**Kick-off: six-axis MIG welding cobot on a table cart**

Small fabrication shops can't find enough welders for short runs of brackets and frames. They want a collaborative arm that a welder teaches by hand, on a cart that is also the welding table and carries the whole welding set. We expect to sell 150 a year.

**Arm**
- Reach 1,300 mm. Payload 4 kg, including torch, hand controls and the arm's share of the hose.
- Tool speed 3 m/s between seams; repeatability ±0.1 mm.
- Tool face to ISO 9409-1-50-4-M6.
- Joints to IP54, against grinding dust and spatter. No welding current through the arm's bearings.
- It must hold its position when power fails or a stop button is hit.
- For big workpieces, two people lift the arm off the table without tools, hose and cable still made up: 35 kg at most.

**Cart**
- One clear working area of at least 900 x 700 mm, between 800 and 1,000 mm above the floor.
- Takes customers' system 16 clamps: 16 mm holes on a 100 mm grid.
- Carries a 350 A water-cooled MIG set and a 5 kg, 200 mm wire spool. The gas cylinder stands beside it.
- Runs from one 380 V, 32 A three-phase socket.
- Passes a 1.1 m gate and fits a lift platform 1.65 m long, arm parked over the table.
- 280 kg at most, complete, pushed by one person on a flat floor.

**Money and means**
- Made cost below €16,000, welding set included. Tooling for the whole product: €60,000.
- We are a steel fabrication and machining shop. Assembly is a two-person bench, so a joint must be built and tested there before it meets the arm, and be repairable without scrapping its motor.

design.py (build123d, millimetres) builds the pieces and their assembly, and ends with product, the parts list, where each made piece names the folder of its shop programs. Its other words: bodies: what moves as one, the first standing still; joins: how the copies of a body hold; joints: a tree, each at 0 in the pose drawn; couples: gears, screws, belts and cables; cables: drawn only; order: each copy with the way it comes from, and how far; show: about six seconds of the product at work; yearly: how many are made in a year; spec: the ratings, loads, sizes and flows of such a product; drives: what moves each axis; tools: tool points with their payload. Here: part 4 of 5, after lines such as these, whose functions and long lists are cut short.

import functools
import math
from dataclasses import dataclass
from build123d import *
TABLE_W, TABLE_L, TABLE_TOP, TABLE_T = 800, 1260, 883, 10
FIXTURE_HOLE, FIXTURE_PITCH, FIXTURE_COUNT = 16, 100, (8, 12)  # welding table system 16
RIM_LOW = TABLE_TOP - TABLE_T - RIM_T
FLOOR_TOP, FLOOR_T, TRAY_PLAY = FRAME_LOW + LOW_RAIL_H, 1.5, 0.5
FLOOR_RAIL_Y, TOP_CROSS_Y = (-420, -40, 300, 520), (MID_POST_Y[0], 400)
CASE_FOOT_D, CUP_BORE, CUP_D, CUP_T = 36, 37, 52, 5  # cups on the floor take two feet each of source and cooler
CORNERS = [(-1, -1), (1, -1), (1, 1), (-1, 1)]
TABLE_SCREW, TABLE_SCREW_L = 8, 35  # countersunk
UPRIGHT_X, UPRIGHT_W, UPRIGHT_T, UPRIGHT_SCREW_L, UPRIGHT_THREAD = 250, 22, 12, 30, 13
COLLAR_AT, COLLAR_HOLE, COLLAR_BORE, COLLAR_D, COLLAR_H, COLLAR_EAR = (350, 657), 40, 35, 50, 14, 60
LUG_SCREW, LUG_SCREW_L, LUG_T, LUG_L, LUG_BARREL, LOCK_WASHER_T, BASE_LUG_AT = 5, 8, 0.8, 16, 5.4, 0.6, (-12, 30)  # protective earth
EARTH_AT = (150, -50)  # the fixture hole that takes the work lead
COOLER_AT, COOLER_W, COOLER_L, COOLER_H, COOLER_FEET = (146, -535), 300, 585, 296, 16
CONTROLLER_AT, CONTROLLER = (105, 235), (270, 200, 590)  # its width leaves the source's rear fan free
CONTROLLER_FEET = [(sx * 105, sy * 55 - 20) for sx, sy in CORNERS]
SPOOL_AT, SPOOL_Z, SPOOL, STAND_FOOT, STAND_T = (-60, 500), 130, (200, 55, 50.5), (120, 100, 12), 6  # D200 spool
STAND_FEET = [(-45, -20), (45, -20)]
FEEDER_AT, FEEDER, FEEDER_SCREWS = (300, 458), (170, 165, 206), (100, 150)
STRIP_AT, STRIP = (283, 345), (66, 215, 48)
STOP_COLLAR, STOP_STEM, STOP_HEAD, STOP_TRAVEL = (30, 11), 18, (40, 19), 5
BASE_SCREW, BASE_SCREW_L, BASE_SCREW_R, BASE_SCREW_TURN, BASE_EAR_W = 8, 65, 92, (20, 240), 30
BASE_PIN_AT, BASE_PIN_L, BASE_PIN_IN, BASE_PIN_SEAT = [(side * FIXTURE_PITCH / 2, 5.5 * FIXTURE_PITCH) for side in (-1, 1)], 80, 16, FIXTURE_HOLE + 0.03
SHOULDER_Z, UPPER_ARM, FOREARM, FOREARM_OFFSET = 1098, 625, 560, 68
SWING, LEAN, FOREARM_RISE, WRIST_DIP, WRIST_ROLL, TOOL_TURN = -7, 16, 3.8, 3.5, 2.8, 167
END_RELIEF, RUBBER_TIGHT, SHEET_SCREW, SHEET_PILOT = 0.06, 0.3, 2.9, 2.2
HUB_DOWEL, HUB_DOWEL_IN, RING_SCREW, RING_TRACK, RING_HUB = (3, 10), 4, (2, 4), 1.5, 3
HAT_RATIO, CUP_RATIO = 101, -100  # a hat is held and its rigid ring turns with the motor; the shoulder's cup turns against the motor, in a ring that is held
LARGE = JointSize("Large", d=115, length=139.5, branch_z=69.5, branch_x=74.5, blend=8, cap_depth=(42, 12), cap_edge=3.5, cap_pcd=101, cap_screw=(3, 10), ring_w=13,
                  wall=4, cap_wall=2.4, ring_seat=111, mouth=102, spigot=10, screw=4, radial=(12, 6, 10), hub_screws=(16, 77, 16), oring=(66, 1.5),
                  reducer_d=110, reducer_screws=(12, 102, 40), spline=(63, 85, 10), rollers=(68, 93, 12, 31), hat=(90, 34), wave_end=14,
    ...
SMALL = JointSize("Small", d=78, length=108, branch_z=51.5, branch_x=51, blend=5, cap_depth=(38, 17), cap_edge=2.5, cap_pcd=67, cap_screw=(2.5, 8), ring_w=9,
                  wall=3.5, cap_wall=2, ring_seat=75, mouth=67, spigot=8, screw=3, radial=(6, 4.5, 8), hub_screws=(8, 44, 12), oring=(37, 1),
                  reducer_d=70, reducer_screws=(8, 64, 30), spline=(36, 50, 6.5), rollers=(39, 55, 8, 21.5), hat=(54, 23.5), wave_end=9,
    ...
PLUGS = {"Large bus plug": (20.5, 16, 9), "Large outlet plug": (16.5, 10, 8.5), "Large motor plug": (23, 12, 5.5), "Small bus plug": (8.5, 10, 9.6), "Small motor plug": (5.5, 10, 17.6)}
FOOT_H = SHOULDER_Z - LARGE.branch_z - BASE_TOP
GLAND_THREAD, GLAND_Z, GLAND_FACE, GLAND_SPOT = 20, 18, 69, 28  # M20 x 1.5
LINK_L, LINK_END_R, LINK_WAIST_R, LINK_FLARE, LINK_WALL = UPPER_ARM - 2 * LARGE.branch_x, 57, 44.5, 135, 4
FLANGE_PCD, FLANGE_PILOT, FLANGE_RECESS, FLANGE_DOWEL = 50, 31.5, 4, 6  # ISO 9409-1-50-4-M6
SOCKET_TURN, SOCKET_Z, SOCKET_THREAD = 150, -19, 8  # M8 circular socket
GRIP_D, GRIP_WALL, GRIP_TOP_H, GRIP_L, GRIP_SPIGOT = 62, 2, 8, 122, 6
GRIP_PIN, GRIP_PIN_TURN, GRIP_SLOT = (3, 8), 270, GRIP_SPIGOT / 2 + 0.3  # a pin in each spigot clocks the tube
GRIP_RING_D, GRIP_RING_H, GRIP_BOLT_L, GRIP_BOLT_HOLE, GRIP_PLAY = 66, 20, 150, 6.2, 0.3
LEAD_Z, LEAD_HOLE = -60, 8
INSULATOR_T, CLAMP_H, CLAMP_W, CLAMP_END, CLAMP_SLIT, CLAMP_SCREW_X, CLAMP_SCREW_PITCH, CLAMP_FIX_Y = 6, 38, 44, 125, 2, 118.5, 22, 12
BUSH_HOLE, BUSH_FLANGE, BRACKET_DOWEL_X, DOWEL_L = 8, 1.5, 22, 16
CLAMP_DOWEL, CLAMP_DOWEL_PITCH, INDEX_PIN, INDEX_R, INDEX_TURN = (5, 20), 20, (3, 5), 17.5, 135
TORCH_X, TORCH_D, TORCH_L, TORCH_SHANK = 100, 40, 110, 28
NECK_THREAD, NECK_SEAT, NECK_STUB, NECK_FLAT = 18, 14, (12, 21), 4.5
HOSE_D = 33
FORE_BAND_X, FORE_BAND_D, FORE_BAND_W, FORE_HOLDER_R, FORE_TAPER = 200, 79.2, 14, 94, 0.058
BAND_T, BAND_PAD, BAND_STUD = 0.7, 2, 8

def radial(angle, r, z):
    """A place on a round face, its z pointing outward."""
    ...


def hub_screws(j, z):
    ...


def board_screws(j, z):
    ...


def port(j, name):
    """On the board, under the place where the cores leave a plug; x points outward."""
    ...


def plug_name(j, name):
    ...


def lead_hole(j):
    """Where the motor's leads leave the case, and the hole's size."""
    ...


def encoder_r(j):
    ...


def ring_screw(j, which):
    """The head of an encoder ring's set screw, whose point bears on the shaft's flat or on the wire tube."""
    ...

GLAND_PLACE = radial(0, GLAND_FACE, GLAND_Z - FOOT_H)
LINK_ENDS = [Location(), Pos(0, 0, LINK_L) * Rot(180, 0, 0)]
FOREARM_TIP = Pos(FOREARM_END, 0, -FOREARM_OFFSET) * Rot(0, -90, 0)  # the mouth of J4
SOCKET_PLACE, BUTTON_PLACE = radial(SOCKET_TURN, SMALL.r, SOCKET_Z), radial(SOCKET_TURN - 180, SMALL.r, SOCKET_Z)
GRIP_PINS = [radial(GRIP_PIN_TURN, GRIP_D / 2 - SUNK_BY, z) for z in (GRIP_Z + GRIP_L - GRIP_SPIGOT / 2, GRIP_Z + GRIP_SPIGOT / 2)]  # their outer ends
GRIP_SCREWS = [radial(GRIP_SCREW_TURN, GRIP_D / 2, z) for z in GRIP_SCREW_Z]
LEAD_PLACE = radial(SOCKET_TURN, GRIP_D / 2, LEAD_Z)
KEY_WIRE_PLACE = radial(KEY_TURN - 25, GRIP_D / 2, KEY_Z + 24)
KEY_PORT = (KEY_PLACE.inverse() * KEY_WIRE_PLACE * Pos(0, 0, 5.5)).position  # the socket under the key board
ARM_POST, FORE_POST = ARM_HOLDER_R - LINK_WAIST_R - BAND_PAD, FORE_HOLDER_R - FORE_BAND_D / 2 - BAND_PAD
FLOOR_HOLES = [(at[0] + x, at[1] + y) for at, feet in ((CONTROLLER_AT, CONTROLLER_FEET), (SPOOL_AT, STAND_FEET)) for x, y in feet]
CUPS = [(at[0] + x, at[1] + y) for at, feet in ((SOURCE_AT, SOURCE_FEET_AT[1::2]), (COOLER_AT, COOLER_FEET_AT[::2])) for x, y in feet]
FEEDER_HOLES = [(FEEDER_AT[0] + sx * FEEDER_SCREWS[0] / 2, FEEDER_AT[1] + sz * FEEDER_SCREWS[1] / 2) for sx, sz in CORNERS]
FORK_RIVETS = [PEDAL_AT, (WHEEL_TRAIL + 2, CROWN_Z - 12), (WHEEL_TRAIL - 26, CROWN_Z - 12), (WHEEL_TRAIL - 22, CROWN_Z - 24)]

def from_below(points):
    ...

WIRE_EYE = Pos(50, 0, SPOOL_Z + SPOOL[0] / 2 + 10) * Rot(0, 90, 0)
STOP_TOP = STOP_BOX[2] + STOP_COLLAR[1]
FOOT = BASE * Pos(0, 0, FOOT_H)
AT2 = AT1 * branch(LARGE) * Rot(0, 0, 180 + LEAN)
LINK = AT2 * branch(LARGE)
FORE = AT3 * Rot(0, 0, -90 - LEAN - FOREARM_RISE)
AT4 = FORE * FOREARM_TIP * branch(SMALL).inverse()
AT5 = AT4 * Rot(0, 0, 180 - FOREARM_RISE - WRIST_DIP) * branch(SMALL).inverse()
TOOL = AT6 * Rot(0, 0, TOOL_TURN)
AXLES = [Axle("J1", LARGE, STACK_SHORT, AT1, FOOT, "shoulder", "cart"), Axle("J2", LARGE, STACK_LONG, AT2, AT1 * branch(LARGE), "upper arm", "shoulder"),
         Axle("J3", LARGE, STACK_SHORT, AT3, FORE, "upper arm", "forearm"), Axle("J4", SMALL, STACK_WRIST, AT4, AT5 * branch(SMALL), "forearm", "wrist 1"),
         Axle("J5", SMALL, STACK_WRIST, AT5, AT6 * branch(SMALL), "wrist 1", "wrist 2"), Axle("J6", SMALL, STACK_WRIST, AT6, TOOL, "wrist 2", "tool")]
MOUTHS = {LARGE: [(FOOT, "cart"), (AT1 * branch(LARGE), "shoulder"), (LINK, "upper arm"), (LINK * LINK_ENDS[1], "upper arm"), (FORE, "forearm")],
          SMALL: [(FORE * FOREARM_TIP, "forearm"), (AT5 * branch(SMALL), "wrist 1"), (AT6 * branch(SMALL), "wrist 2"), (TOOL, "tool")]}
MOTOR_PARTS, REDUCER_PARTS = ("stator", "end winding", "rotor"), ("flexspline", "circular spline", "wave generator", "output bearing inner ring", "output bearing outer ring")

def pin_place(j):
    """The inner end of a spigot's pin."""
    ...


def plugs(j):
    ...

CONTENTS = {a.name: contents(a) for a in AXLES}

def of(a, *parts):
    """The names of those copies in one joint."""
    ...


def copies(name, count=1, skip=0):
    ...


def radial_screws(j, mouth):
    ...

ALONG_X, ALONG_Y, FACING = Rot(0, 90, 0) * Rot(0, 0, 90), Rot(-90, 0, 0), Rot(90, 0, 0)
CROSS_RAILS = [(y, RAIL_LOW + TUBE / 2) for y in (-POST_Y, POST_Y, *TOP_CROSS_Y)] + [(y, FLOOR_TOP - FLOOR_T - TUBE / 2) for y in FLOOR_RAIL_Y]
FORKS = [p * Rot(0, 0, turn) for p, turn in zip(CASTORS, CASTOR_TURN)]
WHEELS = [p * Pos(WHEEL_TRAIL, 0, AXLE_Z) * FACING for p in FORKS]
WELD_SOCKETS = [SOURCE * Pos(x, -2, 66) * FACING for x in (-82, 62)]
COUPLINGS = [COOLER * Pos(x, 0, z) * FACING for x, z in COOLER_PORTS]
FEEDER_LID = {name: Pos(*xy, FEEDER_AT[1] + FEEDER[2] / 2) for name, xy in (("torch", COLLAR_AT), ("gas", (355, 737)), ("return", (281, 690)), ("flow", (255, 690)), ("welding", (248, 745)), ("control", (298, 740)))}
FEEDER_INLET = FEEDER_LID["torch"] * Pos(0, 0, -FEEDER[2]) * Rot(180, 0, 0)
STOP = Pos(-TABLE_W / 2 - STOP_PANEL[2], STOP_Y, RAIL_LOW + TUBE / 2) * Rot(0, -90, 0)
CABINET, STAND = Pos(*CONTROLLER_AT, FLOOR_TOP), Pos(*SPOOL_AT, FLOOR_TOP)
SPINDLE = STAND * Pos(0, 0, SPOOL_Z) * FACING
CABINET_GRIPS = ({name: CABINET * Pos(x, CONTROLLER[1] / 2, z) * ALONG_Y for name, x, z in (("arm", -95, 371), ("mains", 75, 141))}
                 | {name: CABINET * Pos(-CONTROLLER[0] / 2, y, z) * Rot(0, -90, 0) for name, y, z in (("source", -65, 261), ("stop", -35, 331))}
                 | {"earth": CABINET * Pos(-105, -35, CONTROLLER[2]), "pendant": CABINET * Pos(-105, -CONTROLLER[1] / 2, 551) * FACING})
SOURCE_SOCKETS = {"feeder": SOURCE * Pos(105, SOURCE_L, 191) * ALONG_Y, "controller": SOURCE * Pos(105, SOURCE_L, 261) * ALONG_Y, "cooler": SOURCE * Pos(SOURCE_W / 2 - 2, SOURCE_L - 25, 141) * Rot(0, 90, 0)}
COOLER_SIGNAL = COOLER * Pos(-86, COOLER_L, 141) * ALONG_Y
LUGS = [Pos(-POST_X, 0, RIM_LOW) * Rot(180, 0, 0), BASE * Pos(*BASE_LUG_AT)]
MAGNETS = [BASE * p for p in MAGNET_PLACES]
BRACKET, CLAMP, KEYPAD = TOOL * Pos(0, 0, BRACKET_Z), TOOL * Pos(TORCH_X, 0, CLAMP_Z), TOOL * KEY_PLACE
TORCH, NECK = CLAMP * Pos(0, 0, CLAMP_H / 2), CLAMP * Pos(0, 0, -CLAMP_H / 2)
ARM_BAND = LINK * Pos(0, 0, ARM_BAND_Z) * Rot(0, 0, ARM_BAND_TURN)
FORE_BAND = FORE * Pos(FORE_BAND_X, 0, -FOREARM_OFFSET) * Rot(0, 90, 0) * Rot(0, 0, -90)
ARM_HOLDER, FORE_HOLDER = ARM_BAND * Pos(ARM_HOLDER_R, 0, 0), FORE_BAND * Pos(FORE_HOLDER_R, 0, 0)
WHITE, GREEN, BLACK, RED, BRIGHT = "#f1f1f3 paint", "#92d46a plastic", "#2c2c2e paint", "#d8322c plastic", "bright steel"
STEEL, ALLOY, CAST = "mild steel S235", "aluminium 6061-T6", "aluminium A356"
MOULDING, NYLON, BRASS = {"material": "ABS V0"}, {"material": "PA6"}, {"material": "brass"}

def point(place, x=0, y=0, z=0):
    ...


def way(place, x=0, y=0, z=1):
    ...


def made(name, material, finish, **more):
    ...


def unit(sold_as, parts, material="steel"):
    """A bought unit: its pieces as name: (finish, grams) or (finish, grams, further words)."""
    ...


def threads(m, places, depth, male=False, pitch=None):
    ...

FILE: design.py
def joint_pieces(j, size, lasting, grams, brake):
    n, m, s = j.name, j.screw, j.small_screw
    reducer = f"strain wave reducer, high-torque hollow unit {size} with crossed roller output bearing, {HAT_RATIO} to 1, {lasting}"
    return (made(f"{n} housing", CAST, WHITE) | made(f"{n} cap", "ABS", GREEN) | made(f"{n} cap gasket", "rubber NBR", "#e6e6e6 rubber") | made(f"{n} seam ring", "rubber EPDM", "#86c85c rubber")
            | made(f"{n} output hub", ALLOY, "aluminium") | made(f"{n} wire tube", "aluminium 6063-T6", "aluminium") | made(f"{n} bearing carrier", ALLOY, "aluminium") | made(f"{n} motor case", ALLOY, "aluminium")
            | made(f"{n} rotor shaft", "aluminium 7075-T6", "#4a4b48 anodised aluminium") | made(f"{n} drive board", "FR4", "green")
            | unit(reducer, {f"{n} flexspline": (BRIGHT, grams[0]), f"{n} circular spline": ("grey steel", grams[1], threads(m, hub_screws(j, 0), j.spline[2] - 1)), f"{n} wave generator": (BRIGHT, grams[2]),
                             f"{n} output bearing inner ring": (BRIGHT, grams[3]), f"{n} output bearing outer ring": ("blackened steel", grams[3])}, "alloy steel")
            | unit("sealed thin section ball bearing {} x {} x {}".format(*j.bearing), {f"{n} rotor bearing inner ring": (BRIGHT, grams[4]), f"{n} rotor bearing outer ring": (BRIGHT, grams[4])}, "bearing steel")
            | unit("sealed thin section ball bearing {} x {} x {}".format(*j.tube_bearing), {f"{n} tube bearing {side} ring": (BRIGHT, round(j.tube_bearing[1] / 10, 1)) for side in ("inner", "outer")}, "bearing steel")
            | unit(f"spring-applied hollow brake {brake}, 24 V", {f"{n} brake body": ("zinc steel", grams[5], threads(s, board_screws(j, j.brake_end), 8)), f"{n} brake hub": (BRIGHT, grams[5] // 7),
                                                                  f"{n} brake disc": ("#5a4632 plastic", grams[5] // 30, {"material": "friction lining"})})
            | unit(f"dual absolute magnetic read head for rings of {2 * encoder_r(j):g}, 19 bit, 5 V", {f"{n} encoder reader": ("#1c4f8c plastic", j.d // 6, {"material": "FR4"})})
            | unit(f"magnetic encoder ring {2 * encoder_r(j):g} for a flatted shaft of {j.bearing[0]}", {f"{n} motor encoder ring": ("black", j.d // 9, threads(RING_SCREW[0], [ring_screw(j, "motor")], RING_SCREW[1]))})
            | unit(f"magnetic encoder ring {2 * encoder_r(j):g} for a shaft of {j.tube_bearing[0]}", {f"{n} output encoder ring": ("black", j.d // 7, threads(RING_SCREW[0], [ring_screw(j, "output")], RING_SCREW[1]))})
            | unit(f"hardened and plunge-ground seal sleeve for a shaft of {j.bearing[0]}", {f"{n} seal sleeve": ("stainless steel", round(j.bearing[0] / 19, 1))}, "stainless steel 420")
            | unit(f"rotary wiper seal with an outer lip, for a bore of {j.reducer_d}, 4 % under its seat when free", {f"{n} wiper": ("black rubber", j.d // 50)}, "rubber NBR")
            | unit(f"wave spring washer for a bearing of {j.bearing[1]}, 1.6 high when free", {f"{n} wave spring": ("blackened steel", round(j.bearing[1] ** 2 / 1300, 1), {"flexible": True})}, "spring steel")
            | unit(f"rotary shaft seal {j.bearing[0]} x {j.seal[0]} x {j.seal[1]}, type A", {f"{n} lip seal": ("black rubber", j.d // 20)}, "rubber NBR")
            | unit(f"silicone bush for a hole of {lead_hole(j)[1]:g}", {f"{n} lead bush": ("white rubber", 0.1)}, "silicone")
            | unit(f"ribbed edge bush for a tube of {j.tube[0]} x {j.tube[1]:g}", {f"{n} tube bush": ("black plastic", 0.3)}, "PA6")
            | unit(f"self-adhesive oiled felt ring for a tube of {j.tube[0]}", {f"{n} felt ring": ("grey felt", 0.1)}, "felt")
            | unit(f"aluminium round spacer M{s} x {j.spacer}, plain", {f"{n} spacer": ("aluminium", 0.5)}, ALLOY)
            | {f"{n} hub dowel": {"bought": "ISO2338 {}x{}".format(*HUB_DOWEL)}, f"{n} hub pin": {"bought": f"ISO2338 {m}x{j.radial[2]}"}}
            | {f"{n} {which} ring screw": {"bought": "ISO4026 M{}x{}".format(*RING_SCREW)} for which in ("motor", "output")}
            | {f"{n} O-ring": {"bought": "ORING {}x{}".format(*j.oring)}, f"{n} mouth screw": {"bought": f"ISO10642 M{m}x{j.radial[2]}"}}
            | {f"{n} {name} screw": {"bought": f"ISO4762 M{d}x{length}"} for name, d, length in (("reducer", m, j.reducer_screws[2]), ("hub", m, j.hub_screws[2]), ("brake", s, j.brake[3]), ("board", s, j.board[2]), ("cap", *j.cap_screw))})


def motor(name, sold_as, stack, winding, rotor):
    return unit(f"frameless torque motor {sold_as}, 48 V", {f"{name} stator": ("steel", stack), f"{name} end winding": ("copper", winding, {"material": "copper, potted"}), f"{name} rotor": ("nickel", rotor)}, "laminated silicon steel")


PIECES = {}
for name in ("Corner post", "Bottom end rail", "Bottom side rail", "Top side rail", "Cross rail", "Slotted post", "Rear post", "Table support", "Castor plate", "Bar upright", "Push bar", "Stop panel", "Foot cup"):
    PIECES |= made(name, STEEL, BLACK)
for name in ("Floor", "Rear panel", "Tray", "Tray front"):
    PIECES |= made(name, "steel DC01", BLACK)
for name in ("Table plate", "End rim", "Side rim"):
    PIECES |= made(name, STEEL, "#58595c steel")
PIECES |= (made("Hose collar", ALLOY, "aluminium") | made("Base plate", STEEL, "zinc steel") | made("Foot", ALLOY, WHITE) | made("Upper arm", CAST, WHITE) | made("Forearm", CAST, WHITE)
           | made("Tool flange", ALLOY, WHITE) | made("Grip top", ALLOY, "#1e1e20 anodised aluminium") | made("Grip", ALLOY, "#1e1e20 anodised aluminium") | made("Grip ring", ALLOY, "aluminium")
           | made("Key case", "PA12", "#48484b plastic") | made("Key board", "FR4", "green") | made("Torch bracket", ALLOY, "#e4e4ea anodised aluminium") | made("Torch clamp", ALLOY, "#e4e4ea anodised aluminium")
           | made("Torch insulator", "phenolic laminate", "#333335 plastic")
           | joint_pieces(LARGE, 25, "140 N m lasting, 204 peak", (130, 230, 210, 370, 13, 300), "1.2 N m, 10 W") | joint_pieces(SMALL, 14, "14 N m lasting, 36 peak", (40, 60, 50, 130, 4, 110), "0.2 N m, 5 W")
           | unit(f"strain wave reducer, flat hollow cup unit 32 with crossed roller output bearing, {-CUP_RATIO} to 1, 151 N m lasting, 233 peak, 350 in emergency stops", {
                  "Shoulder flexspline": (BRIGHT, 50), "Shoulder circular spline": ("grey steel", 440), "Shoulder wave generator": (BRIGHT, 240), "Shoulder output bearing outer ring": ("blackened steel", 150),
                  "Shoulder output bearing inner ring": (BRIGHT, 450, threads(LARGE.screw, hub_screws(LARGE, 0), LARGE.spline[2] - 1))}, "alloy steel")
           | unit("spring-applied hollow brake 3.5 N m, 10 W, 24 V", {"Shoulder brake body": ("zinc steel", 300, threads(LARGE.small_screw, board_screws(LARGE, LARGE.brake_end), 8)), "Shoulder brake hub": (BRIGHT, 42),
                  "Shoulder brake disc": ("#5a4632 plastic", 10, {"material": "friction lining"})})
           | motor("Shoulder", "85 x 23, bore 51, 2.4 N m at 11.5 A rms, 2700 rpm without load", 291, 85, 191) | motor("Large", "85 x 13, bore 51, 1.4 N m at 8 A rms, 3200 rpm without load", 164, 84, 120)
           | motor("Small", "50 x 8, bore 26, 0.25 N m at 1.5 A rms, 3400 rpm without load", 40, 21, 33)
           | unit("Micro-Fit 3.0 right-angle socket with latching plug, 8 poles, 8 A each", {"Large bus plug": ("black plastic", 3.5)}, "PA6")
           | unit("JST PUD side-entry socket with latching plug, 8 poles, 3 A each", {"Large outlet plug": ("#ece8da plastic", 1.2)}, "PA6")
           | unit("MR30 right-angle socket with keyed plug, 3 poles, 15 A lasting", {"Large motor plug": ("#e8c51c plastic", 3)}, "PA6")
           | unit("JST PUD top-entry socket with latching plug, 8 poles, 3 A each", {"Small bus plug": ("#ece8da plastic", 1)}, "PA6")
           | unit("Micro-Fit 3.0 upright socket with latching plug, 3 poles, 5 A each", {"Small motor plug": ("black plastic", 1.3)}, "PA6")
           | unit("swivel castor 100 x 32 PU, 150 kg, the front two with brake", {"Castor top": ("black lacquer", 295), "Castor fork": ("black lacquer", 340), "Castor axle nut": ("zinc steel", 11),
                                                                                                   "Castor wheel": ("#1c1c1d plastic", 198, {"material": "polyurethane on nylon"}), "Castor pedal": ("black lacquer", 62),
                                                                                                   "Castor rivet": ("zinc steel", 0.5)})
           | unit("ribbed end plug 30 with a yellow insert", {"Bar plug": ("black plastic", 9), "Bar plug face": ("#e9e84a plastic", 2)}, "HDPE")
           | unit("digital pulse MIG power source 350 A with breaker, thermal cut-out, 24 V feeder drive, coolant interlock and fused 220 V outlet, 380 V three-phase, 14 kVA", {
                  "Source case": ("#1b1b1c paint", 29000), "Source lid": (RED, 1500), "Source fascia": ("#262628 plastic", 1200, MOULDING), "Source upper left cheek": (RED, 200, MOULDING),
                  "Source upper right cheek": (RED, 200, MOULDING), "Source lower left cheek": (RED, 90, MOULDING), "Source lower right cheek": (RED, 90, MOULDING), "Source panel": ("#a9abad plastic", 250, MOULDING),
                  "Source knob": ("#7a2a30 plastic", 10, MOULDING), "Source socket": ("#4a4a4c plastic", 120, {"material": "brass in PA6"}), "Source lifting eye": ("blackened steel", 60),
                  "Source cord grip": ("black plastic", 6, NYLON), "Source gas inlet": ("brass", 50, BRASS), "Source socket cap": ("#77787b plastic", 10, NYLON), "Source control socket": ("nickel", 45, BRASS)})
           | unit("torch water cooler 1.5 kW with pump, radiator, fan and flow switch, 220 V", {"Cooler case": ("#1b1b1c paint", 13000), "Cooler shell": (RED, 1300, MOULDING), "Cooler fascia": ("#222224 plastic", 400, MOULDING),
                  "Cooler bottle": ("#f0f0f2 plastic", 500, {"material": "HDPE"}), "Cooler return coupling": ("#b0201e plastic", 40, BRASS), "Cooler flow coupling": ("#2f7fd0 plastic", 40, BRASS), "Cooler cord grip": ("black plastic", 4, NYLON),
                  "Cooler signal grip": ("black plastic", 3, NYLON), "Cooler filler cap": ("black plastic", 15, {"material": "HDPE"})})
           | unit("four-roll MIG feeder for 0.8 to 1.6 with gas valve, 24 V", {"Feeder case": (RED, 5500, threads(6, [Pos(x - FEEDER_AT[0], 0, z - FEEDER_AT[1]) * FACING for x, z in FEEDER_HOLES], 12)),
                  "Feeder door": ("#3a3a3c paint", 200), "Feeder wire inlet": ("brass", 30, BRASS), "Feeder gas inlet": ("#f0f0f2 plastic", 40, NYLON), "Feeder torch connector": ("black plastic", 180, {"material": "brass in PA6"}),
                  "Feeder water coupling": ("brass", 40, BRASS), "Feeder welding socket": ("#4a4a4c plastic", 120, {"material": "brass in PA6"}), "Feeder control socket": ("nickel", 45, BRASS)})
           | unit("braked spool holder with 5 kg of 1.0 welding wire on a D200 spool", {"Spool stand": ("black lacquer", 1300, {"material": "PA6-GF30", **threads(6, from_below(STAND_FEET), STAND_FOOT[2])}), "Spool of wire": ("copper", 5250)})
           | unit("robot controller with 48 V 1000 W supply, a 20 A motor outlet and a 3 A control outlet, each fused and behind two safety contactors, braking resistor, fan and router, 220 V", {"Controller": ("#222224 paint", 11000, threads(6, from_below(CONTROLLER_FEET), 12)),
                  "Controller cord grip": ("black plastic", 5, NYLON)})
           | unit("mains socket strip, 220 V 16 A, fused", {"Socket strip": ("#e8dc55 plastic", 450)}, "ABS V0")
           | unit("emergency stop station, latching mushroom 40, two break contacts, 24 V", {"Stop contact block": ("#f0cf1c plastic", 125), "Stop button": ("#c81e1e plastic", 14), "Stop cord grip": ("black plastic", 3, NYLON)}, "PC")
           | unit(f"hardened dowel pin ISO 8734, {FIXTURE_HOLE} x {BASE_PIN_L}", {"Base pin": (BRIGHT, 125)}, "bearing steel 100Cr6")
           | unit(f"hand screw M{BASE_SCREW} x {BASE_SCREW_L} with a raised knurled head", {"Base screw": ("zinc steel", 155, threads(BASE_SCREW, [Pos(0, 0, 20 - BASE_SCREW_L)], 20, True))})
           | unit("ground insulating dowel {} x {}".format(*CLAMP_DOWEL), {"Clamp dowel": ("#b9b36a plastic", 0.8)}, "glass epoxy")
           | unit("insulating shoulder bush for M6", {"Insulating bush": ("#b9b36a plastic", 1)}, "glass epoxy")
           | unit("expanding earth bolt for a system 16 table, 400 A", {"Work lead bolt": ("brass", 170)}, "brass") | unit("industrial plug IEC 60309, 32 A, 380 V, five poles", {"Mains plug": (RED, 240)}, "PA6")
           | unit("crimp ring terminal M5, 2.5 to 6 mm2", {"Earth lug": ("tin", 1.7)}, "copper") | unit("toothed lock washer DIN 6798 M5", {"Earth lock washer": ("zinc steel", 0.3)}, "spring steel")
           | unit("carton of torch consumables", {"Carton": ("#cdb88f card", 600, {"prop": True})}, "card")
           | unit("wired teach pendant with emergency stop and three-position enabling switch, 24 V", {"Tablet": ("#202022 plastic", 650), "Tablet stop button": ("#c81e1e plastic", 10),
                  "Tablet enabling switch": ("#3a3a3c plastic", 8), "Tablet cord grip": ("black plastic", 3, NYLON)}, "PC-ABS")
           | unit("switchable permanent magnet, 250 kg", {"Magnet body": ("#c9cacd paint", 1100), "Magnet cover": ("#f26a1b paint", 500), "Magnet end plate": ("#58585a paint", 120), "Magnet handle": ("aluminium", 50, {"material": ALLOY})})
           | unit("compact nickel-plated cable gland M20 x 1.5 for a cable of 12, IP68", {"Cable gland": ("nickel", 30, threads(GLAND_THREAD, [Location()], 8, True, 1.5))}, "brass")
           | unit("round tool socket M8 with its plug, six pins, 60 V, 2 A", {"Tool socket": ("nickel", 9, threads(SOCKET_THREAD, [Location()], 7, True, 1))}, "brass")
           | unit("sealed panel push button M8, 24 V", {"Free-drive button": ("nickel", 4, threads(SOCKET_THREAD, [Location()], 7, True, 1))}, "brass")
           | unit("rubber grommet for a hole of 8", {"Grip grommet": ("black rubber", 0.5)}, "rubber NBR") | unit("tactile switch 6 x 6 with round cap, surface mount", {"Key": ("black plastic", 0.6)}, "PA6")
           | unit("water-cooled robot MIG torch body with index pin, 350 A", {"Torch body": ("#161617 plastic", 330, threads(NECK_THREAD, [Pos(0, 0, -CLAMP_H) * Rot(180, 0, 0)], NECK_SEAT, pitch=1))}, "brass in PA6")
           | unit("keyed swan neck 40 degrees with union nut, gas nozzle and M8 contact tip", {"Torch neck": ("#161617 plastic", 290), "Torch nozzle": ("chrome", 110),
                  "Torch neck nut": ("#161617 plastic", 40, threads(NECK_THREAD, [Pos(0, 0, NECK_SEAT - 2)], NECK_SEAT - 1.5, True, 1))}, "copper")
           | unit("band clamp 89 with M6 stud", {"Upper arm band": ("stainless steel", 52, {"flexible": True, **threads(6, [radial(0, LINK_WAIST_R + BAND_PAD + BAND_STUD, 0)], BAND_STUD, True)})}, "stainless steel 304")
           | unit("band clamp 80 with M6 stud", {"Forearm band": ("stainless steel", 33, {"flexible": True, **threads(6, [radial(0, FORE_BAND_D / 2 + BAND_PAD + BAND_STUD, 0)], BAND_STUD, True)})}, "stainless steel 304")
           | unit("latched conduit support 35, M6", {"Upper arm hose holder": ("#19191a plastic", 52, threads(6, [radial(180, ARM_POST, 0)], BAND_STUD + 1))}, "PA6")
           | unit("conduit eye 35 on a post, M6", {"Forearm hose holder": ("#19191a plastic", 24, threads(6, [radial(180, FORE_POST, 0)], BAND_STUD + 1))}, "PA6")
           | {name: {"bought": size} for name, size in {
               "Tray screw": f"TAPPING {SHEET_SCREW}x6.5", "Upright bolt": f"ISO4017 M8x{UPRIGHT_SCREW_L}", "Castor bolt": "ISO4017 M8x12", "Feeder screw": "ISO4762 M6x12", "Floor screw": "ISO4762 M6x12", "Earth screw": f"ISO4762 M{LUG_SCREW}x{LUG_SCREW_L}",
               "Magnet screw": "ISO4762 M6x50", "Foot screw": "ISO4762 M8x20", "Flange dowel": f"ISO2338 {FLANGE_DOWEL}x{DOWEL_L}", "Bracket dowel": f"ISO2338 {FLANGE_DOWEL}x{DOWEL_L}", "Grip bolt": f"ISO4762 M6x{GRIP_BOLT_L}", "Key board screw": "TAPPING 2.2x6.5",
               "Key case screw": f"TAPPING {SHEET_SCREW}x16", "Bracket screw": "ISO4762 M6x25", "Clamp fixing screw": "ISO4762 M6x30", "Clamp screw": "ISO4762 M4x30", "Stop screw": "ISO4762 M4x8",
               "Grip screw": f"TAPPING {SHEET_SCREW}x6.5", "Grip pin": "ISO2338 {}x{}".format(*GRIP_PIN), "Upper arm pin": f"ISO2338 {LARGE.screw}x{LARGE.radial[2]}", "Forearm pin": f"ISO2338 {SMALL.screw}x{SMALL.radial[2]}"}.items()}
           | {"Table screw": {"bought": f"ISO10642 M{TABLE_SCREW}x{TABLE_SCREW_L}", "finish": "#58595c steel"}})


def one(*names):
    return [f"{name}-1" for name in names]


BODIES = {"cart": [], "shoulder": [], "upper arm": one("Upper arm", "Upper arm band", "Upper arm hose holder") + copies("Upper arm pin", 2),
          "forearm": one("Forearm", "Forearm pin", "Forearm band", "Forearm hose holder"), "wrist 1": [], "wrist 2": [],
          "tool": one("Tool flange", "Flange dowel", "Bracket dowel", "Tool socket", "Free-drive button", "Grip top", "Grip", "Grip ring", "Grip grommet", "Key case", "Key board", "Torch bracket", "Torch insulator", "Torch clamp", "Torch body", "Torch neck", "Torch neck nut", "Torch nozzle")
          + [c for name, count in (("Grip bolt", 4), ("Grip pin", 2), ("Grip screw", 2), ("Clamp dowel", 2), ("Key", 9), ("Key board screw", 4), ("Key case screw", 2), ("Bracket screw", 2), ("Insulating bush", 2), ("Clamp fixing screw", 2), ("Clamp screw", 2)) for c in copies(name, count)]}
JOINS, JOINTS, COUPLES, DRIVES = [], [], [], []
RANGES = {"J1": SWING, "J2": LEAN, "J3": 90 - LEAN - FOREARM_RISE, "J4": 0, "J5": 0, "J6": 0}  # how far each axis stands from its zero
# Lasting and peak torque: motor x ratio x 0.65, held to the reducer's limits and to the drive's 15 A rms. Speed: under the motor's at 48 V, over the ratio.
# The 4 kg payload includes grip, bracket and torch (2.2 kg) and about 1 kg of the torch hose. At full reach it asks 143 N m of J2;
# with its centre 150 from the flange, which is its limit, 150 N m of J2 and 13 of J4.
RATINGS = {"J1": (90, 170, 150), "J2": (151, 203, 150), "J3": (90, 170, 180)} | dict.fromkeys(("J4", "J5", "J6"), (14, 36, 180))
# The ranges are the bare arm's; on the cart the controller also keeps it off the table and keeps the torch hose from winding up.
for a in AXLES:
    for part, (body, _) in CONTENTS[a.name].items():
        BODIES.setdefault(body, []).extend(of(a, part))
    carried = a.name in ("J1", "J2")  # these two housings move, and their outputs stand still
    limit, line = 160 if a.name == "J3" else 360, {"at": point(a.housing), "axis": way(a.housing)}
    JOINTS += [{"name": a.name, "type": "hinge", "on": a.other if carried else a.link, "moves": a.link if carried else a.other, **line, "range": [-limit - RANGES[a.name], limit - RANGES[a.name]]},
               {"name": f"{a.name} rotor", "type": "hinge", "on": a.link, "moves": f"{a.name} rotor", **line}]
    COUPLES.append({"follows": f"{a.name} rotor", "drive": a.name, "ratio": (CUP_RATIO if a.cup else HAT_RATIO) * (-1 if carried else 1),
                    "between": of(a, "wave generator", a.fixed_gear if carried else a.output_gear), "unit": True})
    DRIVES.append({"joint": a.name, "by": of(a, "stator", "rotor"), **dict(zip(("rated", "peak", "speed"), RATINGS[a.name])), "brake": True})
    JOINS += [of(a, p, q) + ["glue"] for p, q in (("stator", "motor case"), ("rotor", "rotor shaft"), ("wave generator", "rotor shaft"), ("brake hub", "rotor shaft"), ("wire tube", "output hub"), ("felt ring", "output hub"))]
    JOINS += [of(a, p, q) + ["press"] for p, q in (("hub dowel", "output hub"), ("hub pin", "output hub"), ("wiper", "output hub"), ("seal sleeve", "rotor shaft"), ("tube bearing outer ring", "rotor shaft"))]
    JOINS += [[c, *of(a, "wire tube"), "press"] for c in of(a, "tube bush")] + [[c, *of(a, "drive board"), "solder"] for c in of(a, *plugs(a.size))]
    JOINS += [[c, *of(a, "rotor shaft"), "press"] for c in of(a, "rotor bearing inner ring")] + [[of(a, "rotor bearing outer ring")[0], *of(a, "bearing carrier"), "glue"], of(a, "lip seal", "bearing carrier") + ["press"], of(a, "lead bush", "motor case") + ["press"]]
OWNERS = {LARGE: ["Foot-1", *copies("Large housing", 3), "Forearm-1"], SMALL: [*copies("Small housing", 3), "Tool flange-1"]}
for j, mouths in MOUTHS.items():
    for k, (_, body) in enumerate(mouths):
        BODIES[body] += copies(f"{j.name} seam ring", 1, k) + copies(f"{j.name} mouth screw", j.radial[0], k * j.radial[0])
        JOINS.append([f"{j.name} seam ring-{k + 1}", OWNERS[j][k], "press"])  # it grips by its own stretch
for k, (fork, wheel) in enumerate(zip(FORKS, WHEELS)):
    BODIES |= {f"fork {k + 1}": copies("Castor fork", 1, k) + copies("Castor axle nut", 2, 2 * k) + copies("Castor pedal", int(k < 2), k) + copies("Castor rivet", 2 * len(FORK_RIVETS) * (k < 2), 2 * len(FORK_RIVETS) * k),
               f"wheel {k + 1}": copies("Castor wheel", 1, k)}
    JOINTS += [{"name": f"swivel {k + 1}", "type": "hinge", "on": "cart", "moves": f"fork {k + 1}", "at": point(fork), "axis": [0, 0, 1]},
               {"name": f"wheel {k + 1}", "type": "hinge", "on": f"fork {k + 1}", "moves": f"wheel {k + 1}", "at": point(wheel), "axis": way(wheel)}]
BODIES["spool"] = one("Spool of wire")
JOINTS.append({"name": "spool", "type": "hinge", "on": "cart", "moves": "spool", "at": point(SPINDLE), "axis": way(SPINDLE)})
BODIES["stop button"] = one("Stop button")
JOINTS.append({"name": "stop", "type": "slide", "on": "cart", "moves": "stop button", "at": point(STOP, z=STOP_TOP), "axis": way(STOP, z=-1), "range": [0, STOP_TRAVEL], "holds_by": one("Stop button", "Stop contact block")})

FLOOR_RAILS = copies("Cross rail", len(FLOOR_RAIL_Y), 4)
# MIG fillet welds; the floor is stitched to its cross rails and all round its edge, and the tray, the cups and the rims are stitched too
WELDS = [(f"Corner post-{k + 1}", other) for k, (sx, sy) in enumerate(CORNERS) for e, s in [(1 + (sy > 0), 1 + (sx > 0))]
         for other in (f"Bottom end rail-{e}", f"Bottom side rail-{s}", f"Cross rail-{e}", f"Top side rail-{s}", f"Table support-{k + 1}", f"Castor plate-{k + 1}")]
WELDS += [(f"Castor plate-{k + 1}", rail) for k, (sx, sy) in enumerate(CORNERS) for rail in (f"Bottom end rail-{1 + (sy > 0)}", f"Bottom side rail-{1 + (sx > 0)}")]
WELDS += [(f"Cross rail-{k}", f"{'Top' if k < 5 else 'Bottom'} side rail-{s}") for k in range(3, len(CROSS_RAILS) + 1) for s in (1, 2)]
WELDS += [("Floor-1", c) for c in FLOOR_RAILS + copies("Bottom side rail", 2) + copies("Bottom end rail", 2) + copies("Foot cup", len(CUPS))]
WELDS += [(f"Slotted post-{k + 1}", f"{rail} side rail-{k // 2 + 1}") for k in range(4) for rail in ("Bottom", "Top")]
WELDS += [("Table support-5", "Cross rail-1"), ("Table support-6", "Cross rail-2")] + [(f"Table support-{k + 7}", f"Top side rail-{1 + (sx > 0)}") for k, (sx, _) in enumerate(CORNERS)]
WELDS += [("Rear post-1", "Bottom end rail-2"), ("Rear post-1", "Cross rail-2"), ("Rear panel-1", "Rear post-1"), ("Rear panel-1", "Corner post-3"), ("Tray-1", "Cross rail-1"), ("Tray-1", "Cross rail-3"), ("Tray-1", "Top side rail-2")]
WELDS += [("Stop panel-1", "Top side rail-1")] + [("Table plate-1", c) for c in copies("End rim", 2) + copies("Side rim", 2)] + [("Push bar-1", c) for c in copies("Bar upright", 2)]
JOINS += [[*pair, "weld"] for pair in WELDS] + [[c, "Push bar-1", "press"] for c in copies("Bar plug", 2)] + [[c, "Key board-1", "solder"] for c in copies("Key", 9)]
JOINS += [[c, "Floor-1", "rests"] for c in one("Source case", "Cooler case", "Socket strip", "Mains plug")] + [["Carton-1", "Tray-1", "rests"], ["Tablet-1", "Carton-1", "rests"]]
JOINS += [[c, "Table plate-1", "magnet"] for c in copies("Magnet body", 3)] + [["Hose collar-1", "Table plate-1", "glue"], ["Flange dowel-1", "Grip top-1", "press"], ["Bracket dowel-1", "Grip ring-1", "press"], ["Grip grommet-1", "Grip-1", "press"]]
JOINS += [[c, "Base plate-1", "press"] for c in copies("Base pin", 2)] + [[c, "Upper arm-1", "press"] for c in copies("Upper arm pin", 2)] + [["Forearm pin-1", "Forearm-1", "press"]]
JOINS += [["Grip pin-1", "Grip top-1", "press"], ["Grip pin-2", "Grip ring-1", "press"]] + [[c, "Torch clamp-1", "press"] for c in copies("Clamp dowel", 2)]
JOINS.append(["Work lead bolt-1", "Table plate-1", "press"])  # it goes in loose and its screw spreads it
JOINS += [["Torch clamp-1", "Torch body-1", "clamp"], ["Upper arm band-1", "Upper arm-1", "clamp"], ["Forearm band-1", "Forearm-1", "clamp"]]


# ---------------------------------------------------------------- order of assembly
# Every metric screw of the arm, its base and its tool takes medium thread locker, but for those of the caps and the base's hand screws. Flange sealant goes between reducer and bearing carrier.
# The wave generator's bond cures in the finished cartridge, centred by the flexspline. The magnets are screwed on while they hold to a surface plate.
# The harnesses get their plug housings after they are threaded; a socket that stays free gets a blind plug.
# A joint opens without breaking a bond: with the output ring's set screw slack, hub and wire tube draw out, and the brake lifts off its hub.
def put(names, direction=None, travel=60):
    return {"put": names, **({"from": list(direction), "travel": travel} if direction else {})}


def group(name, steps, direction, travel):
    return [{"group": name, "steps": steps}, put(["@" + name], direction, travel)]


def all_of(prefix):
    """Every copy of a bought unit of which there is one."""
    counts = {"Source knob": 2, "Source socket": 2, "Source control socket": len(SOURCE_SOCKETS), "Feeder water coupling": 2, "Controller cord grip": len(CABINET_GRIPS)}
    return [c for name, piece in PIECES.items() if name.startswith(prefix) and "grams" in piece for c in copies(name, counts.get(name, 1))]


def joint_steps(a):
    """Builds a joint on the bench: the cartridge, then the housing, the output and the electronics."""
    j, front, back, far = a.size, way(a.housing, z=-1), way(a.housing), a.size.length
    fore, aft = ([of(a, "rotor bearing inner ring")[k], of(a, "rotor bearing outer ring")[k]] for k in (0, 1))
    shaft = [put(of(a, "rotor shaft")), put(of(a, "tube bearing inner ring", "tube bearing outer ring"), back, 10)]
    cartridge = [put(of(a, "motor case")), put(of(a, "lead bush"), way(a.housing * lead_hole(j)[0]), 10), put(of(a, "wave spring"), front), put(aft, front), *group(f"{a.name} shaft", shaft, front, far), put(of(a, *MOTOR_PARTS), front, far),
                 *group(f"{a.name} carrier", [put(of(a, "bearing carrier")), put(fore, back, 20)], front, 60), put(of(a, "seal sleeve"), front, 40), put(of(a, "lip seal"), front, 40), put(of(a, *REDUCER_PARTS), front),
                 put(of(a, "brake body", "brake hub", "brake disc"), back, 30), put(of(a, "brake screw"), back, 30), put(of(a, "motor encoder ring"), back, 10), put(of(a, "motor ring screw"), way(a.housing * ring_screw(j, "motor")), 10)]
    output = [put(of(a, "output hub")), put(of(a, "hub pin"), way(a.output * pin_place(j)), 15), put(of(a, "hub dowel"), back, 15), put(of(a, "wiper"), back, 15), put(of(a, "wire tube"), back, 20),
              put(of(a, "O-ring"), back, far), put(of(a, "felt ring"), back, far), put(of(a, "tube bush")[:1], front, 10)]
    return [put(of(a, "housing")), *group(f"{a.name} cartridge", cartridge, front, far), put(of(a, "reducer screw"), front), *group(f"{a.name} output", output, front, far), put(of(a, "hub screw"), front, 30),
            put(of(a, "output encoder ring"), back), put(of(a, "output ring screw"), way(a.housing * ring_screw(j, "output")), 10), put(of(a, "tube bush")[1:], back), put(of(a, "encoder reader"), back), put(of(a, "spacer"), back),
            *group(f"{a.name} board", [put(of(a, "drive board")), put(of(a, *plugs(j)), back, 20)], back, 60), put(of(a, "board screw"), back)]


def close_mouth(j, k):
    """The radial screws of a mouth, then its elastic ring, which is stretched over them."""
    names = copies(f"{j.name} mouth screw", j.radial[0], k * j.radial[0])
    return [put([c], way(p), 14) for c, p in zip(names, radial_screws(j, MOUTHS[j][k][0]))] + [{"put": [f"{j.name} seam ring-{k + 1}"], "in_place": "opened"}]


def earth_point(k):
    return [put(copies(f"Earth {part}", 1, k), way(LUGS[k]), 20) for part in ("lug", "lock washer", "screw")]


def mount(a, direction):
    return group(a.name, joint_steps(a), direction, 40)


ABOVE, BELOW, FRONT, REAR, LEFT, RIGHT = (0, 0, 1), (0, 0, -1), (0, -1, 0), (0, 1, 0), (-1, 0, 0), (1, 0, 0)
TOOL_DOWN, KEYS_OUT = way(TOOL, z=-1), way(KEYPAD)
J1, J2, J3, J4, J5, J6 = AXLES
ORDER = [put(one("Bottom side rail")), put(FLOOR_RAILS, RIGHT), put(["Bottom side rail-2"], RIGHT), put(copies("Corner post", 2), FRONT), put(copies("Corner post", 2, 2), REAR), put(copies("Bottom end rail", 2), BELOW),
         put(copies("Castor plate", 4), BELOW), put(one("Floor"), ABOVE, 750), put(copies("Foot cup", len(CUPS)), ABOVE), put(copies("Slotted post", 4) + one("Rear post"), ABOVE), put(copies("Top side rail", 2), ABOVE),
         put(copies("Cross rail", 4), ABOVE), {"put": one("Tray"), "path": [[0, 0, -5], [-35, 0, 0], [0, -560, 0]]}, put(copies("Table support", 10), ABOVE), put(one("Rear panel"), REAR), put(one("Stop panel"), LEFT)]
for k in range(4):
    ORDER += [put([f"Castor top-{k + 1}", *BODIES[f"fork {k + 1}"], *BODIES[f"wheel {k + 1}"]], BELOW), put(copies("Castor bolt", 4, 4 * k), BELOW, 13)]

ORDER += [put(one("Tray front"), FRONT), put(copies("Tray screw", 4), FRONT), put(all_of("Feeder"), REAR), put(copies("Feeder screw", 4), FRONT, 20),
          put(all_of("Stop"), LEFT), put(copies("Stop screw", 4), LEFT, 70), {"put": all_of("Controller"), "path": [[0, 0, 2], [-700, 0, 0]]}, put(all_of("Spool"), ABOVE, 750), put(copies("Floor screw", len(FLOOR_HOLES)), BELOW),
          {"put": all_of("Source"), "path": [[0, 0, CUP_T + 2], [0, -800, 0]]}, {"put": all_of("Cooler"), "path": [[0, 0, CUP_T + 2], [0, -750, 0]]},
          {"put": one("Socket strip"), "path": [[0, 0, 5], [200, 0, 0]]}, put(one("Mains plug"), ABOVE, 750), {"put": one("Carton"), "path": [[-15, 0, 0], [0, 0, 220]]}, {"put": all_of("Tablet"), "path": [[-15, 0, 0], [0, 0, 120]]},
          *group("table", [put(one("Table plate")), put(copies("End rim", 2), BELOW), put(copies("Side rim", 2), BELOW),
                           *group("push bar", [put(one("Push bar")), put(copies("Bar upright", 2), (0, 0.7071, -0.7071)), put(["Bar plug-1", "Bar plug face-1"], LEFT), put(["Bar plug-2", "Bar plug face-2"], RIGHT)], ABOVE, 30),
                           put(copies("Upright bolt", 2), BELOW), put(one("Hose collar"), ABOVE), put(one("Work lead bolt"), BELOW), *earth_point(0)], ABOVE, 60), put(copies("Table screw", 10), ABOVE),
          *group("base", [put(one("Base plate")), *earth_point(1), put(copies("Base pin", 2), BELOW), put(one("Foot"), ABOVE), put(copies("Foot screw", 6), BELOW), put(one("Cable gland"), way(FOOT * GLAND_PLACE))]
                 + [step for k, p in enumerate(MAGNETS) for step in (put([f"Magnet {part}-{k + 1}" for part in ("body", "cover", "handle")] + copies("Magnet end plate", 2, 2 * k), way(p, 1, 0, 0)), put(copies("Magnet screw", 2, 2 * k), way(p, 1, 0, 0), 70))], ABOVE, 60),
          put(copies("Base screw", 2), ABOVE, 70), *mount(J1, ABOVE), *close_mouth(LARGE, 0), *mount(J2, way(AT2)), *close_mouth(LARGE, 1),
          *group("upper arm", [put(one("Upper arm"))] + [put([c], way(LINK * end * pin_place(LARGE)), 15) for c, end in zip(copies("Upper arm pin", 2), LINK_ENDS)], way(LINK), 60), *close_mouth(LARGE, 2), *mount(J3, way(LINK)), *close_mouth(LARGE, 3),
          *group("forearm", [put(one("Forearm")), put(one("Forearm pin"), way(FORE * FOREARM_TIP * pin_place(SMALL)), 15)], way(FORE, z=-1), 60), *close_mouth(LARGE, 4),
          *mount(J4, way(FORE, 1, 0, 0)), *close_mouth(SMALL, 0), *mount(J5, way(AT4, z=-1)), *close_mouth(SMALL, 1), *mount(J6, way(AT5, z=-1)), *close_mouth(SMALL, 2),
          *group("flange", [put(one("Tool flange")), put(one("Tool socket"), way(TOOL * SOCKET_PLACE)), put(one("Free-drive button"), way(TOOL * BUTTON_PLACE))], TOOL_DOWN, 40), *close_mouth(SMALL, 3)]
for a in AXLES:
    ORDER += [put(of(a, part), way(a.housing)) for part in ("cap gasket", "cap", "cap screw")]
ORDER += [*group("grip top", [put(one("Grip top")), put(one("Flange dowel"), way(TOOL), 20), put(["Grip pin-1"], way(TOOL * GRIP_PINS[0]), 15)], TOOL_DOWN, 60),
          *group("grip", [put(one("Grip")), put(one("Grip grommet"), way(TOOL * LEAD_PLACE), 20), put(copies("Grip screw", 2), way(TOOL * GRIP_SCREWS[0]), 15),
                          *group("keypad", [put(one("Key case")), *group("keys", [put(one("Key board")), put(copies("Key", 9), KEYS_OUT)], way(KEYPAD, z=-1), 40), put(copies("Key board screw", 4), way(KEYPAD, z=-1))], KEYS_OUT, 40),
                          put(copies("Key case screw", 2), KEYS_OUT)], TOOL_DOWN, 30),
          *group("grip ring", [put(one("Grip ring")), put(one("Bracket dowel"), TOOL_DOWN, 20), put(["Grip pin-2"], way(TOOL * GRIP_PINS[1]), 15)], TOOL_DOWN, 60), put(copies("Grip bolt", 4), TOOL_DOWN, 170), put(one("Torch bracket"), TOOL_DOWN), put(copies("Bracket screw", 2), TOOL_DOWN),
          put(one("Torch insulator"), way(TOOL, 1, 0, 0)), *group("clamp", [put(one("Torch clamp")), put(copies("Clamp dowel", 2), way(TOOL, -1, 0, 0), 20)], way(TOOL, 1, 0, 0), 60),
          put(copies("Insulating bush", 2), way(TOOL, -1, 0, 0)), put(copies("Clamp fixing screw", 2), way(TOOL, -1, 0, 0)),
          put(one("Torch body"), way(TOOL)), put(copies("Clamp screw", 2), way(TOOL, 0, 1, 0)), put(one("Torch neck", "Torch neck nut", "Torch nozzle"), TOOL_DOWN, 30),
          {"put": one("Upper arm band"), "in_place": "opened"}, put(one("Upper arm hose holder"), way(ARM_BAND, 1, 0, 0)), {"put": one("Forearm band"), "in_place": "opened"}, put(one("Forearm hose holder"), way(FORE_BAND, 1, 0, 0))]


# ---------------------------------------------------------------- cables and hoses
def spot(body, place, x=0, y=0, z=0):
    return body, (place * Pos(x, y, z)).position


def cart(*points):
    return [("cart", Vector(p)) for p in points]


def cable(d, finish, stations):
    return {"d": d, "finish": finish, "through": [[body, [round(v, 2) for v in at], [round(v, 4) for v in heading.normalized()]] for body, at, heading in stations]}


def laid(d, finish, spots, radius=None):
    """A cable that runs straight from corner to corner, and takes each in an arc of three diameters or more."""
    legs = [(b[1] - a[1]).normalized() for a, b in zip(spots, spots[1:])]
    stations, radius = [(*spots[0], legs[0])], radius or 3.05 * d
    for (body, at), before, after in zip(spots[1:], legs, legs[1:]):
        half = math.radians(before.get_angle(after)) / 2
        tangent, sag = radius * math.tan(half), radius / math.cos(half) - radius
        arc = [(body, at - before * tangent, before), (body, at + (after - before).normalized() * sag, before + after), (body, at + after * tangent, after)] if half > 0.01 else [(body, at, after)]
        stations += arc[(arc[0][1] - stations[-1][1]).length < d / 2 :]
    return cable(d, finish, stations + [(*spots[-1], legs[-1])])


def hung(d, finish, spots):
    """A hose that flows through its points; one with a third entry passes there in that direction."""
    stations = []
    for k, (body, at, *heading) in enumerate(spots):
        if not heading:
            before, after = at - spots[k - 1][1], spots[k + 1][1] - at
            heading = [before.normalized() * after.length + after.normalized() * before.length]
        stations.append((body, at, Vector(heading[0])))
    return cable(d, finish, stations)


def through(body, place, *heights):
    """Straight along the z of a holder or a socket, from the first height to the second."""
    return [(*spot(body, place, z=z), way(place, z=heights[-1] - heights[0])) for z in heights]


def over_board(j, name, d):
    """Where the cores leave a plug, and the height at which they cross the board: straight out of a flat plug, or after a bend from an upright one."""
    long, wide, high = PLUGS.get(plug_name(j, name), (0, 0, 0))
    return [high / 2] if long > wide else [high, max(high, SIGNAL_PLUG_H) + 3.05 * d + 0.1]


def by_tube(a, d, name="tube", x=0):
    heights = over_board(a.size, name, d)
    return [spot(a.link, a.housing * port(a.size, name), z=h) for h in heights] + [spot(a.link, a.housing, x, 0, a.size.board_top + heights[-1])]


def by_branch(a, d):
    return by_tube(a, d, "branch", a.size.drop_r) + [spot(a.link, a.housing, a.size.drop_r, 0, a.size.branch_z)]


def lead(a, name, d, finishes, r, z):
    """Cores side by side, from the rim of a winding, brake or encoder, round the board's edge to its plug."""
    j, (angle, plug_r) = a.size, next(p[1:] for p in a.size.ports if p[0] == name)
    out, heights = j.case_d / 2 + 5.5, [j.board_top + h for h in over_board(j, name, d)]
    corners = [(r, z), (out, z), (out, heights[-1]), *[(plug_r, h) for h in heights[::-1]]]
    return [laid(d, finish, [spot(a.link, a.housing * Rot(0, 0, angle), x, (k - (len(finishes) - 1) / 2) * d, h) for x, h in corners]) for k, finish in enumerate(finishes)]


def tie(first, second, k, d=14):
    """A black tie round two hoses, at the first one's k-th point."""
    (_, at, along), others = first["through"][k], [Vector(s[1]) for s in second["through"]]
    at, along = Vector(at), Vector(along)
    a, b = min(((a, b) for a, b in zip(others, others[1:]) if (a - at).dot(along) * (b - at).dot(along) <= 0), key=lambda ends: (sum(ends, Vector()) / 2 - at).length)
    across = a + (b - a) * ((at - a).dot(along) / (b - a).dot(along)) - at
    plane, r = Plane(at, x_dir=across, z_dir=along), d / 2 + TIE_D / 2
    rim = [plane.location * Pos(x, 0, 0) * Rot(0, 0, turn) * Pos(r, 0, 0) for x, turns in ((0, (90, 180, 270)), (across.length, (270, 0, 90)), (0, (90,))) for turn in turns]
    return cable(TIE_D, "#101011 plastic", [("cart", p.position, Vector(way(p, 0, 1, 0))) for p in rim])


BLACK_SHEATH, HARNESS, BLUE_HOSE, RED_HOSE, EARTH = "#19191a rubber", "#e07a1e plastic", "#4b97dc rubber", "#e23c38 rubber", "green and yellow plastic"
PHASES, PAIR, SIGNAL = ("red plastic", "white plastic", "black plastic"), ("red plastic", "black plastic"), "#7a4fb0 plastic"
THICK, THIN, BASE_CABLE_END, SIGNAL_PLUG_H, TIE_D = LARGE.wires[0], SMALL.wires[0], 24, 7, 2.5
GLAND, STRIP_SOCKET = FOOT * GLAND_PLACE, FLOOR_TOP + STRIP[2] - 10
ON_TABLE, COOLER_TOP = TABLE_TOP + 6.5, FLOOR_TOP + COOLER_H
COIL_AT, COIL_R, COIL_TURNS, GAS_JOINT = (160, -265), 122, 5, (310, 665, 792)
COIL = [(COIL_AT[0] + r * math.cos(t), COIL_AT[1] + r * math.sin(t), COOLER_TOP + 10 + 1.4 * t) for k in range(1, 6 * COIL_TURNS + 1) for t in [k * math.pi / 3] for r in [COIL_R + 12 * math.cos(t / 2)]]


def to_lug(k, straight):
    return [spot("cart", LUGS[k], LUG_L + x, 0, LUG_BARREL / 2 + 0.1) for x in (straight, 0)]


def into_feeder(name, *heights):
    return through("cart", FEEDER_LID[name], *heights)


def into_strip(k):
    return [("cart", Vector(STRIP_AT[0], STRIP_AT[1] + 60 * k, STRIP_SOCKET), BELOW)]


def leaving(at, heading):
    return [("cart", Vector(at), heading)]


WATER = [
    hung(14, RED_HOSE, through("cart", COUPLINGS[0], 10, 30) + cart((201, -610, 264), (254, -626, 261), (319, -575, 297), (337, -499, 357), (337, -498, 441), (314, -545, 512), (243, -569, 529), (126, -571, 490),
         (9, -579, 390), (-56, -589, 290), (-34, -596, 222), (85, -595, 207), (236, -592, 216), (344, -548, 224), (358, -370, 205), (358, -150, 215), (355, 120, 210), (355, 345, 220), (355, 509, 265),
         (358, 581, 410), (360, 581, 601), (341, 576, 722), (300, 641, 765), (274, 699, 698)) + into_feeder("return", 30, 10)),
    hung(14, BLUE_HOSE, through("cart", COUPLINGS[1], 10, 30) + cart((247, -612, 261), (311, -628, 260), (359, -588, 298), (356, -490, 354), (341, -482, 441), (304, -525, 502), (232, -553, 519), (122, -558, 487),
         (13, -563, 389), (-42, -572, 290), (-15, -578, 225), (100, -577, 210), (231, -574, 219), (328, -537, 237), (342, -370, 215), (342, -120, 228), (340, 150, 222), (340, 380, 228), (341, 529, 295),
         (340, 566, 430), (344, 561, 617), (329, 570, 742), (278, 640, 784), (251, 693, 709)) + into_feeder("flow", 30, 10)),
]

# Supply rails
#   380 V three-phase, 21 A: from the shop's 32 A breaker and extension lead to the mains plug, 5 x 4 mm2 cord, the power source's own breaker.
#   220 V, 10 A: the source's fused auxiliary outlet, socket strip, 3 x 1.5 mm2 cords to the controller and the cooler.
#   48 V motor bus, 10 A lasting and 20 A peak: the controller's fused outlet, base cable, gland, then from drive board to drive board through the hollow joints,
#     on two cores of 0.75 mm2 a pole to J1, J2 and J3. J3's outlet has a 6.3 A fuse for J4, J5 and J6, on two cores of 0.34 mm2 a pole.
#   48 V control, 1.3 A behind the controller's 3 A fuse: a core of its own beside the bus and the CAN pair. It feeds the brakes and every board's converter,
#     and has no path from the motor bus, so a turning motor cannot keep it alive.
#   12 V, 0.5 A, then 5 V and 3.3 V, 0.2 A: made on each drive board behind a fuse, for its gate drivers, encoder and controller.
#   12 V tool supply, behind a 0.25 A fuse in J6's outlet: with the CAN pair and the free-drive input to the tool socket, grip lead and key board.
#     The outlet is a JST SH of five poles, the encoder's socket one of six. The ground core ends on both ground terminals of the tool socket
#   24 V, 5 A: the power source's feeder drive, by its control lead to the feeder's motor and gas valve.
#   Welding, 31 V 350 A: source plus, 50 mm2 lead, feeder, torch hose, torch; back by the table, the work lead bolt and the work lead to source minus.
# Each joint: the motor's three cores to the board's half bridges (15 A rms at peak in a large joint, 3.5 A in a small one), the brake's lead
#   to the board's brake switch (24 V by pulse width from the control core), the dual encoder's lead to the board's serial input.
# Stop buttons, on the cart and on the pendant: two break contacts each, to the controller's safety input, as the pendant's enabling switch is. They drop the
#   contactors of motor bus and control core: the gate drivers die and the six brakes close, whatever the firmware does. They also open the source's enable line.
# Free-drive button: two cores to the tool socket's terminals, and on to J6's board. The key board reads the keys and ends the CAN line.
# Flow switch: the cooler's signal lead to the source's coolant interlock, which stops the arc and reports to the controller.
# Wire: spool, conduit, up into the feeder's underside, straight through its rolls to the torch connector, torch hose.
# Gas: from a cylinder beside the cart to the source's gas inlet, then blue hose, white tube, the feeder's valve, torch hose, nozzle.
# Water: cooler, blue hose, feeder, torch hose, torch, and back by the red hose.
# The arm's harnesses have no sheath: their fine-stranded PTFE cores lie loose in a braided sleeve, so each takes a joint's twist by itself, and are potted into the backs of their plugs.
CABLES = [
    laid(12, BLACK_SHEATH, [spot("cart", GLAND, z=-BASE_CABLE_END), spot("cart", GLAND, z=57), *cart((79, 412, ON_TABLE), (10, 463, ON_TABLE), (10, 675, ON_TABLE), (10, 675, 560)), spot("cart", CABINET_GRIPS["arm"])]),
    laid(THICK, HARNESS, [spot("cart", GLAND, z=-BASE_CABLE_END), spot("cart", FOOT, z=GLAND_Z - FOOT_H), *by_tube(J1, THICK)[::-1]]),
    laid(THICK, HARNESS, by_branch(J1, THICK) + by_tube(J2, THICK)[::-1]),
    laid(THICK, HARNESS, by_branch(J2, THICK) + by_branch(J3, THICK)[::-1]),
    laid(THIN, HARNESS, by_tube(J3, THIN, "outlet") + [spot("forearm", FORE, z=-FOREARM_OFFSET)] + by_branch(J4, THIN)[::-1]),
    laid(THIN, HARNESS, by_tube(J4, THIN) + by_branch(J5, THIN)[::-1]),
    laid(THIN, HARNESS, by_tube(J5, THIN) + by_branch(J6, THIN)[::-1]),
    laid(THIN, HARNESS, by_tube(J6, THIN, "outlet") + [spot("tool", TOOL, z=SOCKET_Z), spot("tool", TOOL * SOCKET_PLACE, z=-7)]),
    *[laid(1, finish, [spot("tool", TOOL * BUTTON_PLACE, 2.5, y, -7), spot("tool", TOOL * SOCKET_PLACE, 2.5, -y, -7)]) for finish, y in zip(PAIR, (-0.6, 0.6))],
    hung(4, BLACK_SHEATH, through("tool", TOOL * SOCKET_PLACE, 4, 12) + [spot("tool", TOOL * SOCKET_PLACE, x, 0, z) for x, z in ((-3, 60), (18, 104), (55, 84), (52, 35))] + through("tool", TOOL * LEAD_PLACE, 2, -4)),
    laid(4, BLACK_SHEATH, [spot("tool", TOOL * LEAD_PLACE, z=-4), spot("tool", TOOL, z=LEAD_Z), spot("tool", TOOL * KEY_WIRE_PLACE, z=-GRIP_D / 2), spot("tool", KEYPAD, *KEY_PORT)]),
    *[c for a in AXLES for j in [a.size] for c in lead(a, "motor", j.wires[1], PHASES, j.motor[0] / 2 - j.motor[3], (j.stack_end + j.case_wall[0]) / 2)
      + lead(a, "brake", 1, PAIR, j.brake[0] / 2, j.brake_end - 5) + lead(a, "encoder", 1.5, [SIGNAL], j.brake[0] / 2, j.brake_end + 1)],
    # protective earth: from the base cable to the base plate, and from the controller to the table
    laid(2.5, EARTH, [spot("cart", GLAND, 0, 4, -BASE_CABLE_END), spot("cart", GLAND, 0, 4, -BASE_CABLE_END - 11), *to_lug(1, 14)]),
    laid(5, EARTH, [spot("cart", CABINET_GRIPS["earth"], z=z) for z in (0, RIM_LOW - 3 - FLOOR_TOP - CONTROLLER[2])] + to_lug(0, 70)),
    # the torch's corrugated hose: wire, welding current, gas and cooling water
    hung(HOSE_D, BLACK_SHEATH, into_feeder("torch", 36, 60) + through("cart", Pos(*COLLAR_AT, TABLE_TOP), -TABLE_T, COLLAR_H) + cart((318, 648, 972))
         + [("shoulder", Vector(p)) for p in ((232, 634, 1050), (155, 611, 1140))] + [("upper arm", Vector(p)) for p in ((125, 554, 1280), (166, 476, 1390))] + through("upper arm", ARM_HOLDER, -17, 17)
         + [("upper arm", Vector(p)) for p in ((196, 433, 1580), (222, 457, 1685), (193, 490, 1802))] + [("forearm", Vector(p)) for p in ((106, 465, 1882), (21, 379, 1887), (-26, 283, 1836))]
         + through("forearm", FORE_HOLDER, -11, 11) + [("forearm", Vector(p)) for p in ((-12, 21, 1774), (54, -37, 1725), (136, -88, 1681), (169, -125, 1671))]
         + [("wrist 2", Vector(p)) for p in ((175, -283, 1676), (105, -349, 1673))] + [("tool", Vector(p)) for p in ((33, -375, 1643), (-19, -395, 1578))] + through("tool", TORCH, TORCH_L, TORCH_L - 20)),
    # cooling water, hot and cold, tied together
    *WATER, *[tie(*WATER, k) for k in (6, 10, 11, 13, 15, 16, 17, 18, 19, 21, 22)],
    # welding lead and work lead
    hung(15, BLACK_SHEATH, through("cart", WELD_SOCKETS[1], 6, 26) + cart((-93, -616, 243), (-32, -635, 214), (97, -614, 200), (247, -608, 201), (334, -564, 200), (345, -450, 200), (336, -151, 200),
         (335, 195, 203), (332, 400, 215), (319, 524, 319), (330, 537, 452), (318, 550, 632), (290, 567, 750), (245, 650, 775), (245, 730, 705)) + into_feeder("welding", 26, 6)),
    hung(15, BLACK_SHEATH, through("cart", WELD_SOCKETS[0], 6, 26) + cart((-239, -617, 245), (-189, -640, 249), (-126, -638, 305), (-11, -601, 425), (130, -585, 520), (244, -518, 549), (286, -401, 515), (294, -265, 495),
         *COIL, (235, -130, 565), (165, -65, 650)) + leaving((*EARTH_AT, TABLE_TOP - TABLE_T - 30), ABOVE)),
    # shielding gas, and the conduit that brings the wire
    hung(12, BLUE_HOSE, leaving((-37, 85, 260), RIGHT) + cart((150, 90, 255), (280, 85, 245), (335, 0, 245), (342, -95, 275), (345, -140, 360), (345, -120, 510), (345, -115, 640), (345, -85, 750), (350, -10, 788),
         (350, 285, 795), (335, 500, 798), (315, 620, 792)) + leaving(GAS_JOINT, REAR)),
    hung(6, "#f2f2f2 plastic", leaving(GAS_JOINT, REAR) + cart((296, 715, 808), (300, 748, 845), (345, 742, 825), (372, 737, 745)) + into_feeder("gas", 50, 29)),
    hung(6, BLACK_SHEATH, through("cart", STAND * WIRE_EYE, -14, 10) + cart((85, 530, 420), (145, 610, 365), (175, 695, 285), (235, 725, 215), (305, 695, 205), (345, 664, 255)) + through("cart", FEEDER_INLET, 40, 20)),
    # control leads: source to feeder, controller to source, flow switch to source, stop button and pendant to controller
    hung(13, BLACK_SHEATH, through("cart", SOURCE_SOCKETS["feeder"], 24, 60) + cart((-72, 290, 380), (-25, 380, 384), (70, 398, 390), (168, 414, 399), (248, 473, 424), (317, 565, 409), (332, 599, 328), (309, 562, 249), (291, 488, 271),
         (308, 489, 402), (321, 519, 560), (311, 519, 700), (290, 560, 775), (275, 655, 790), (292, 732, 710)) + into_feeder("control", 50, 24)),
    laid(8, BLACK_SHEATH, [spot("cart", CABINET_GRIPS["source"], z=z) for z in (0, 45)] + [spot("cart", SOURCE_SOCKETS["controller"], z=24)]),
    laid(6, BLACK_SHEATH, [spot("cart", COOLER_SIGNAL, z=z) for z in (0, 35)] + [spot("cart", SOURCE_SOCKETS["cooler"], z=24)]),
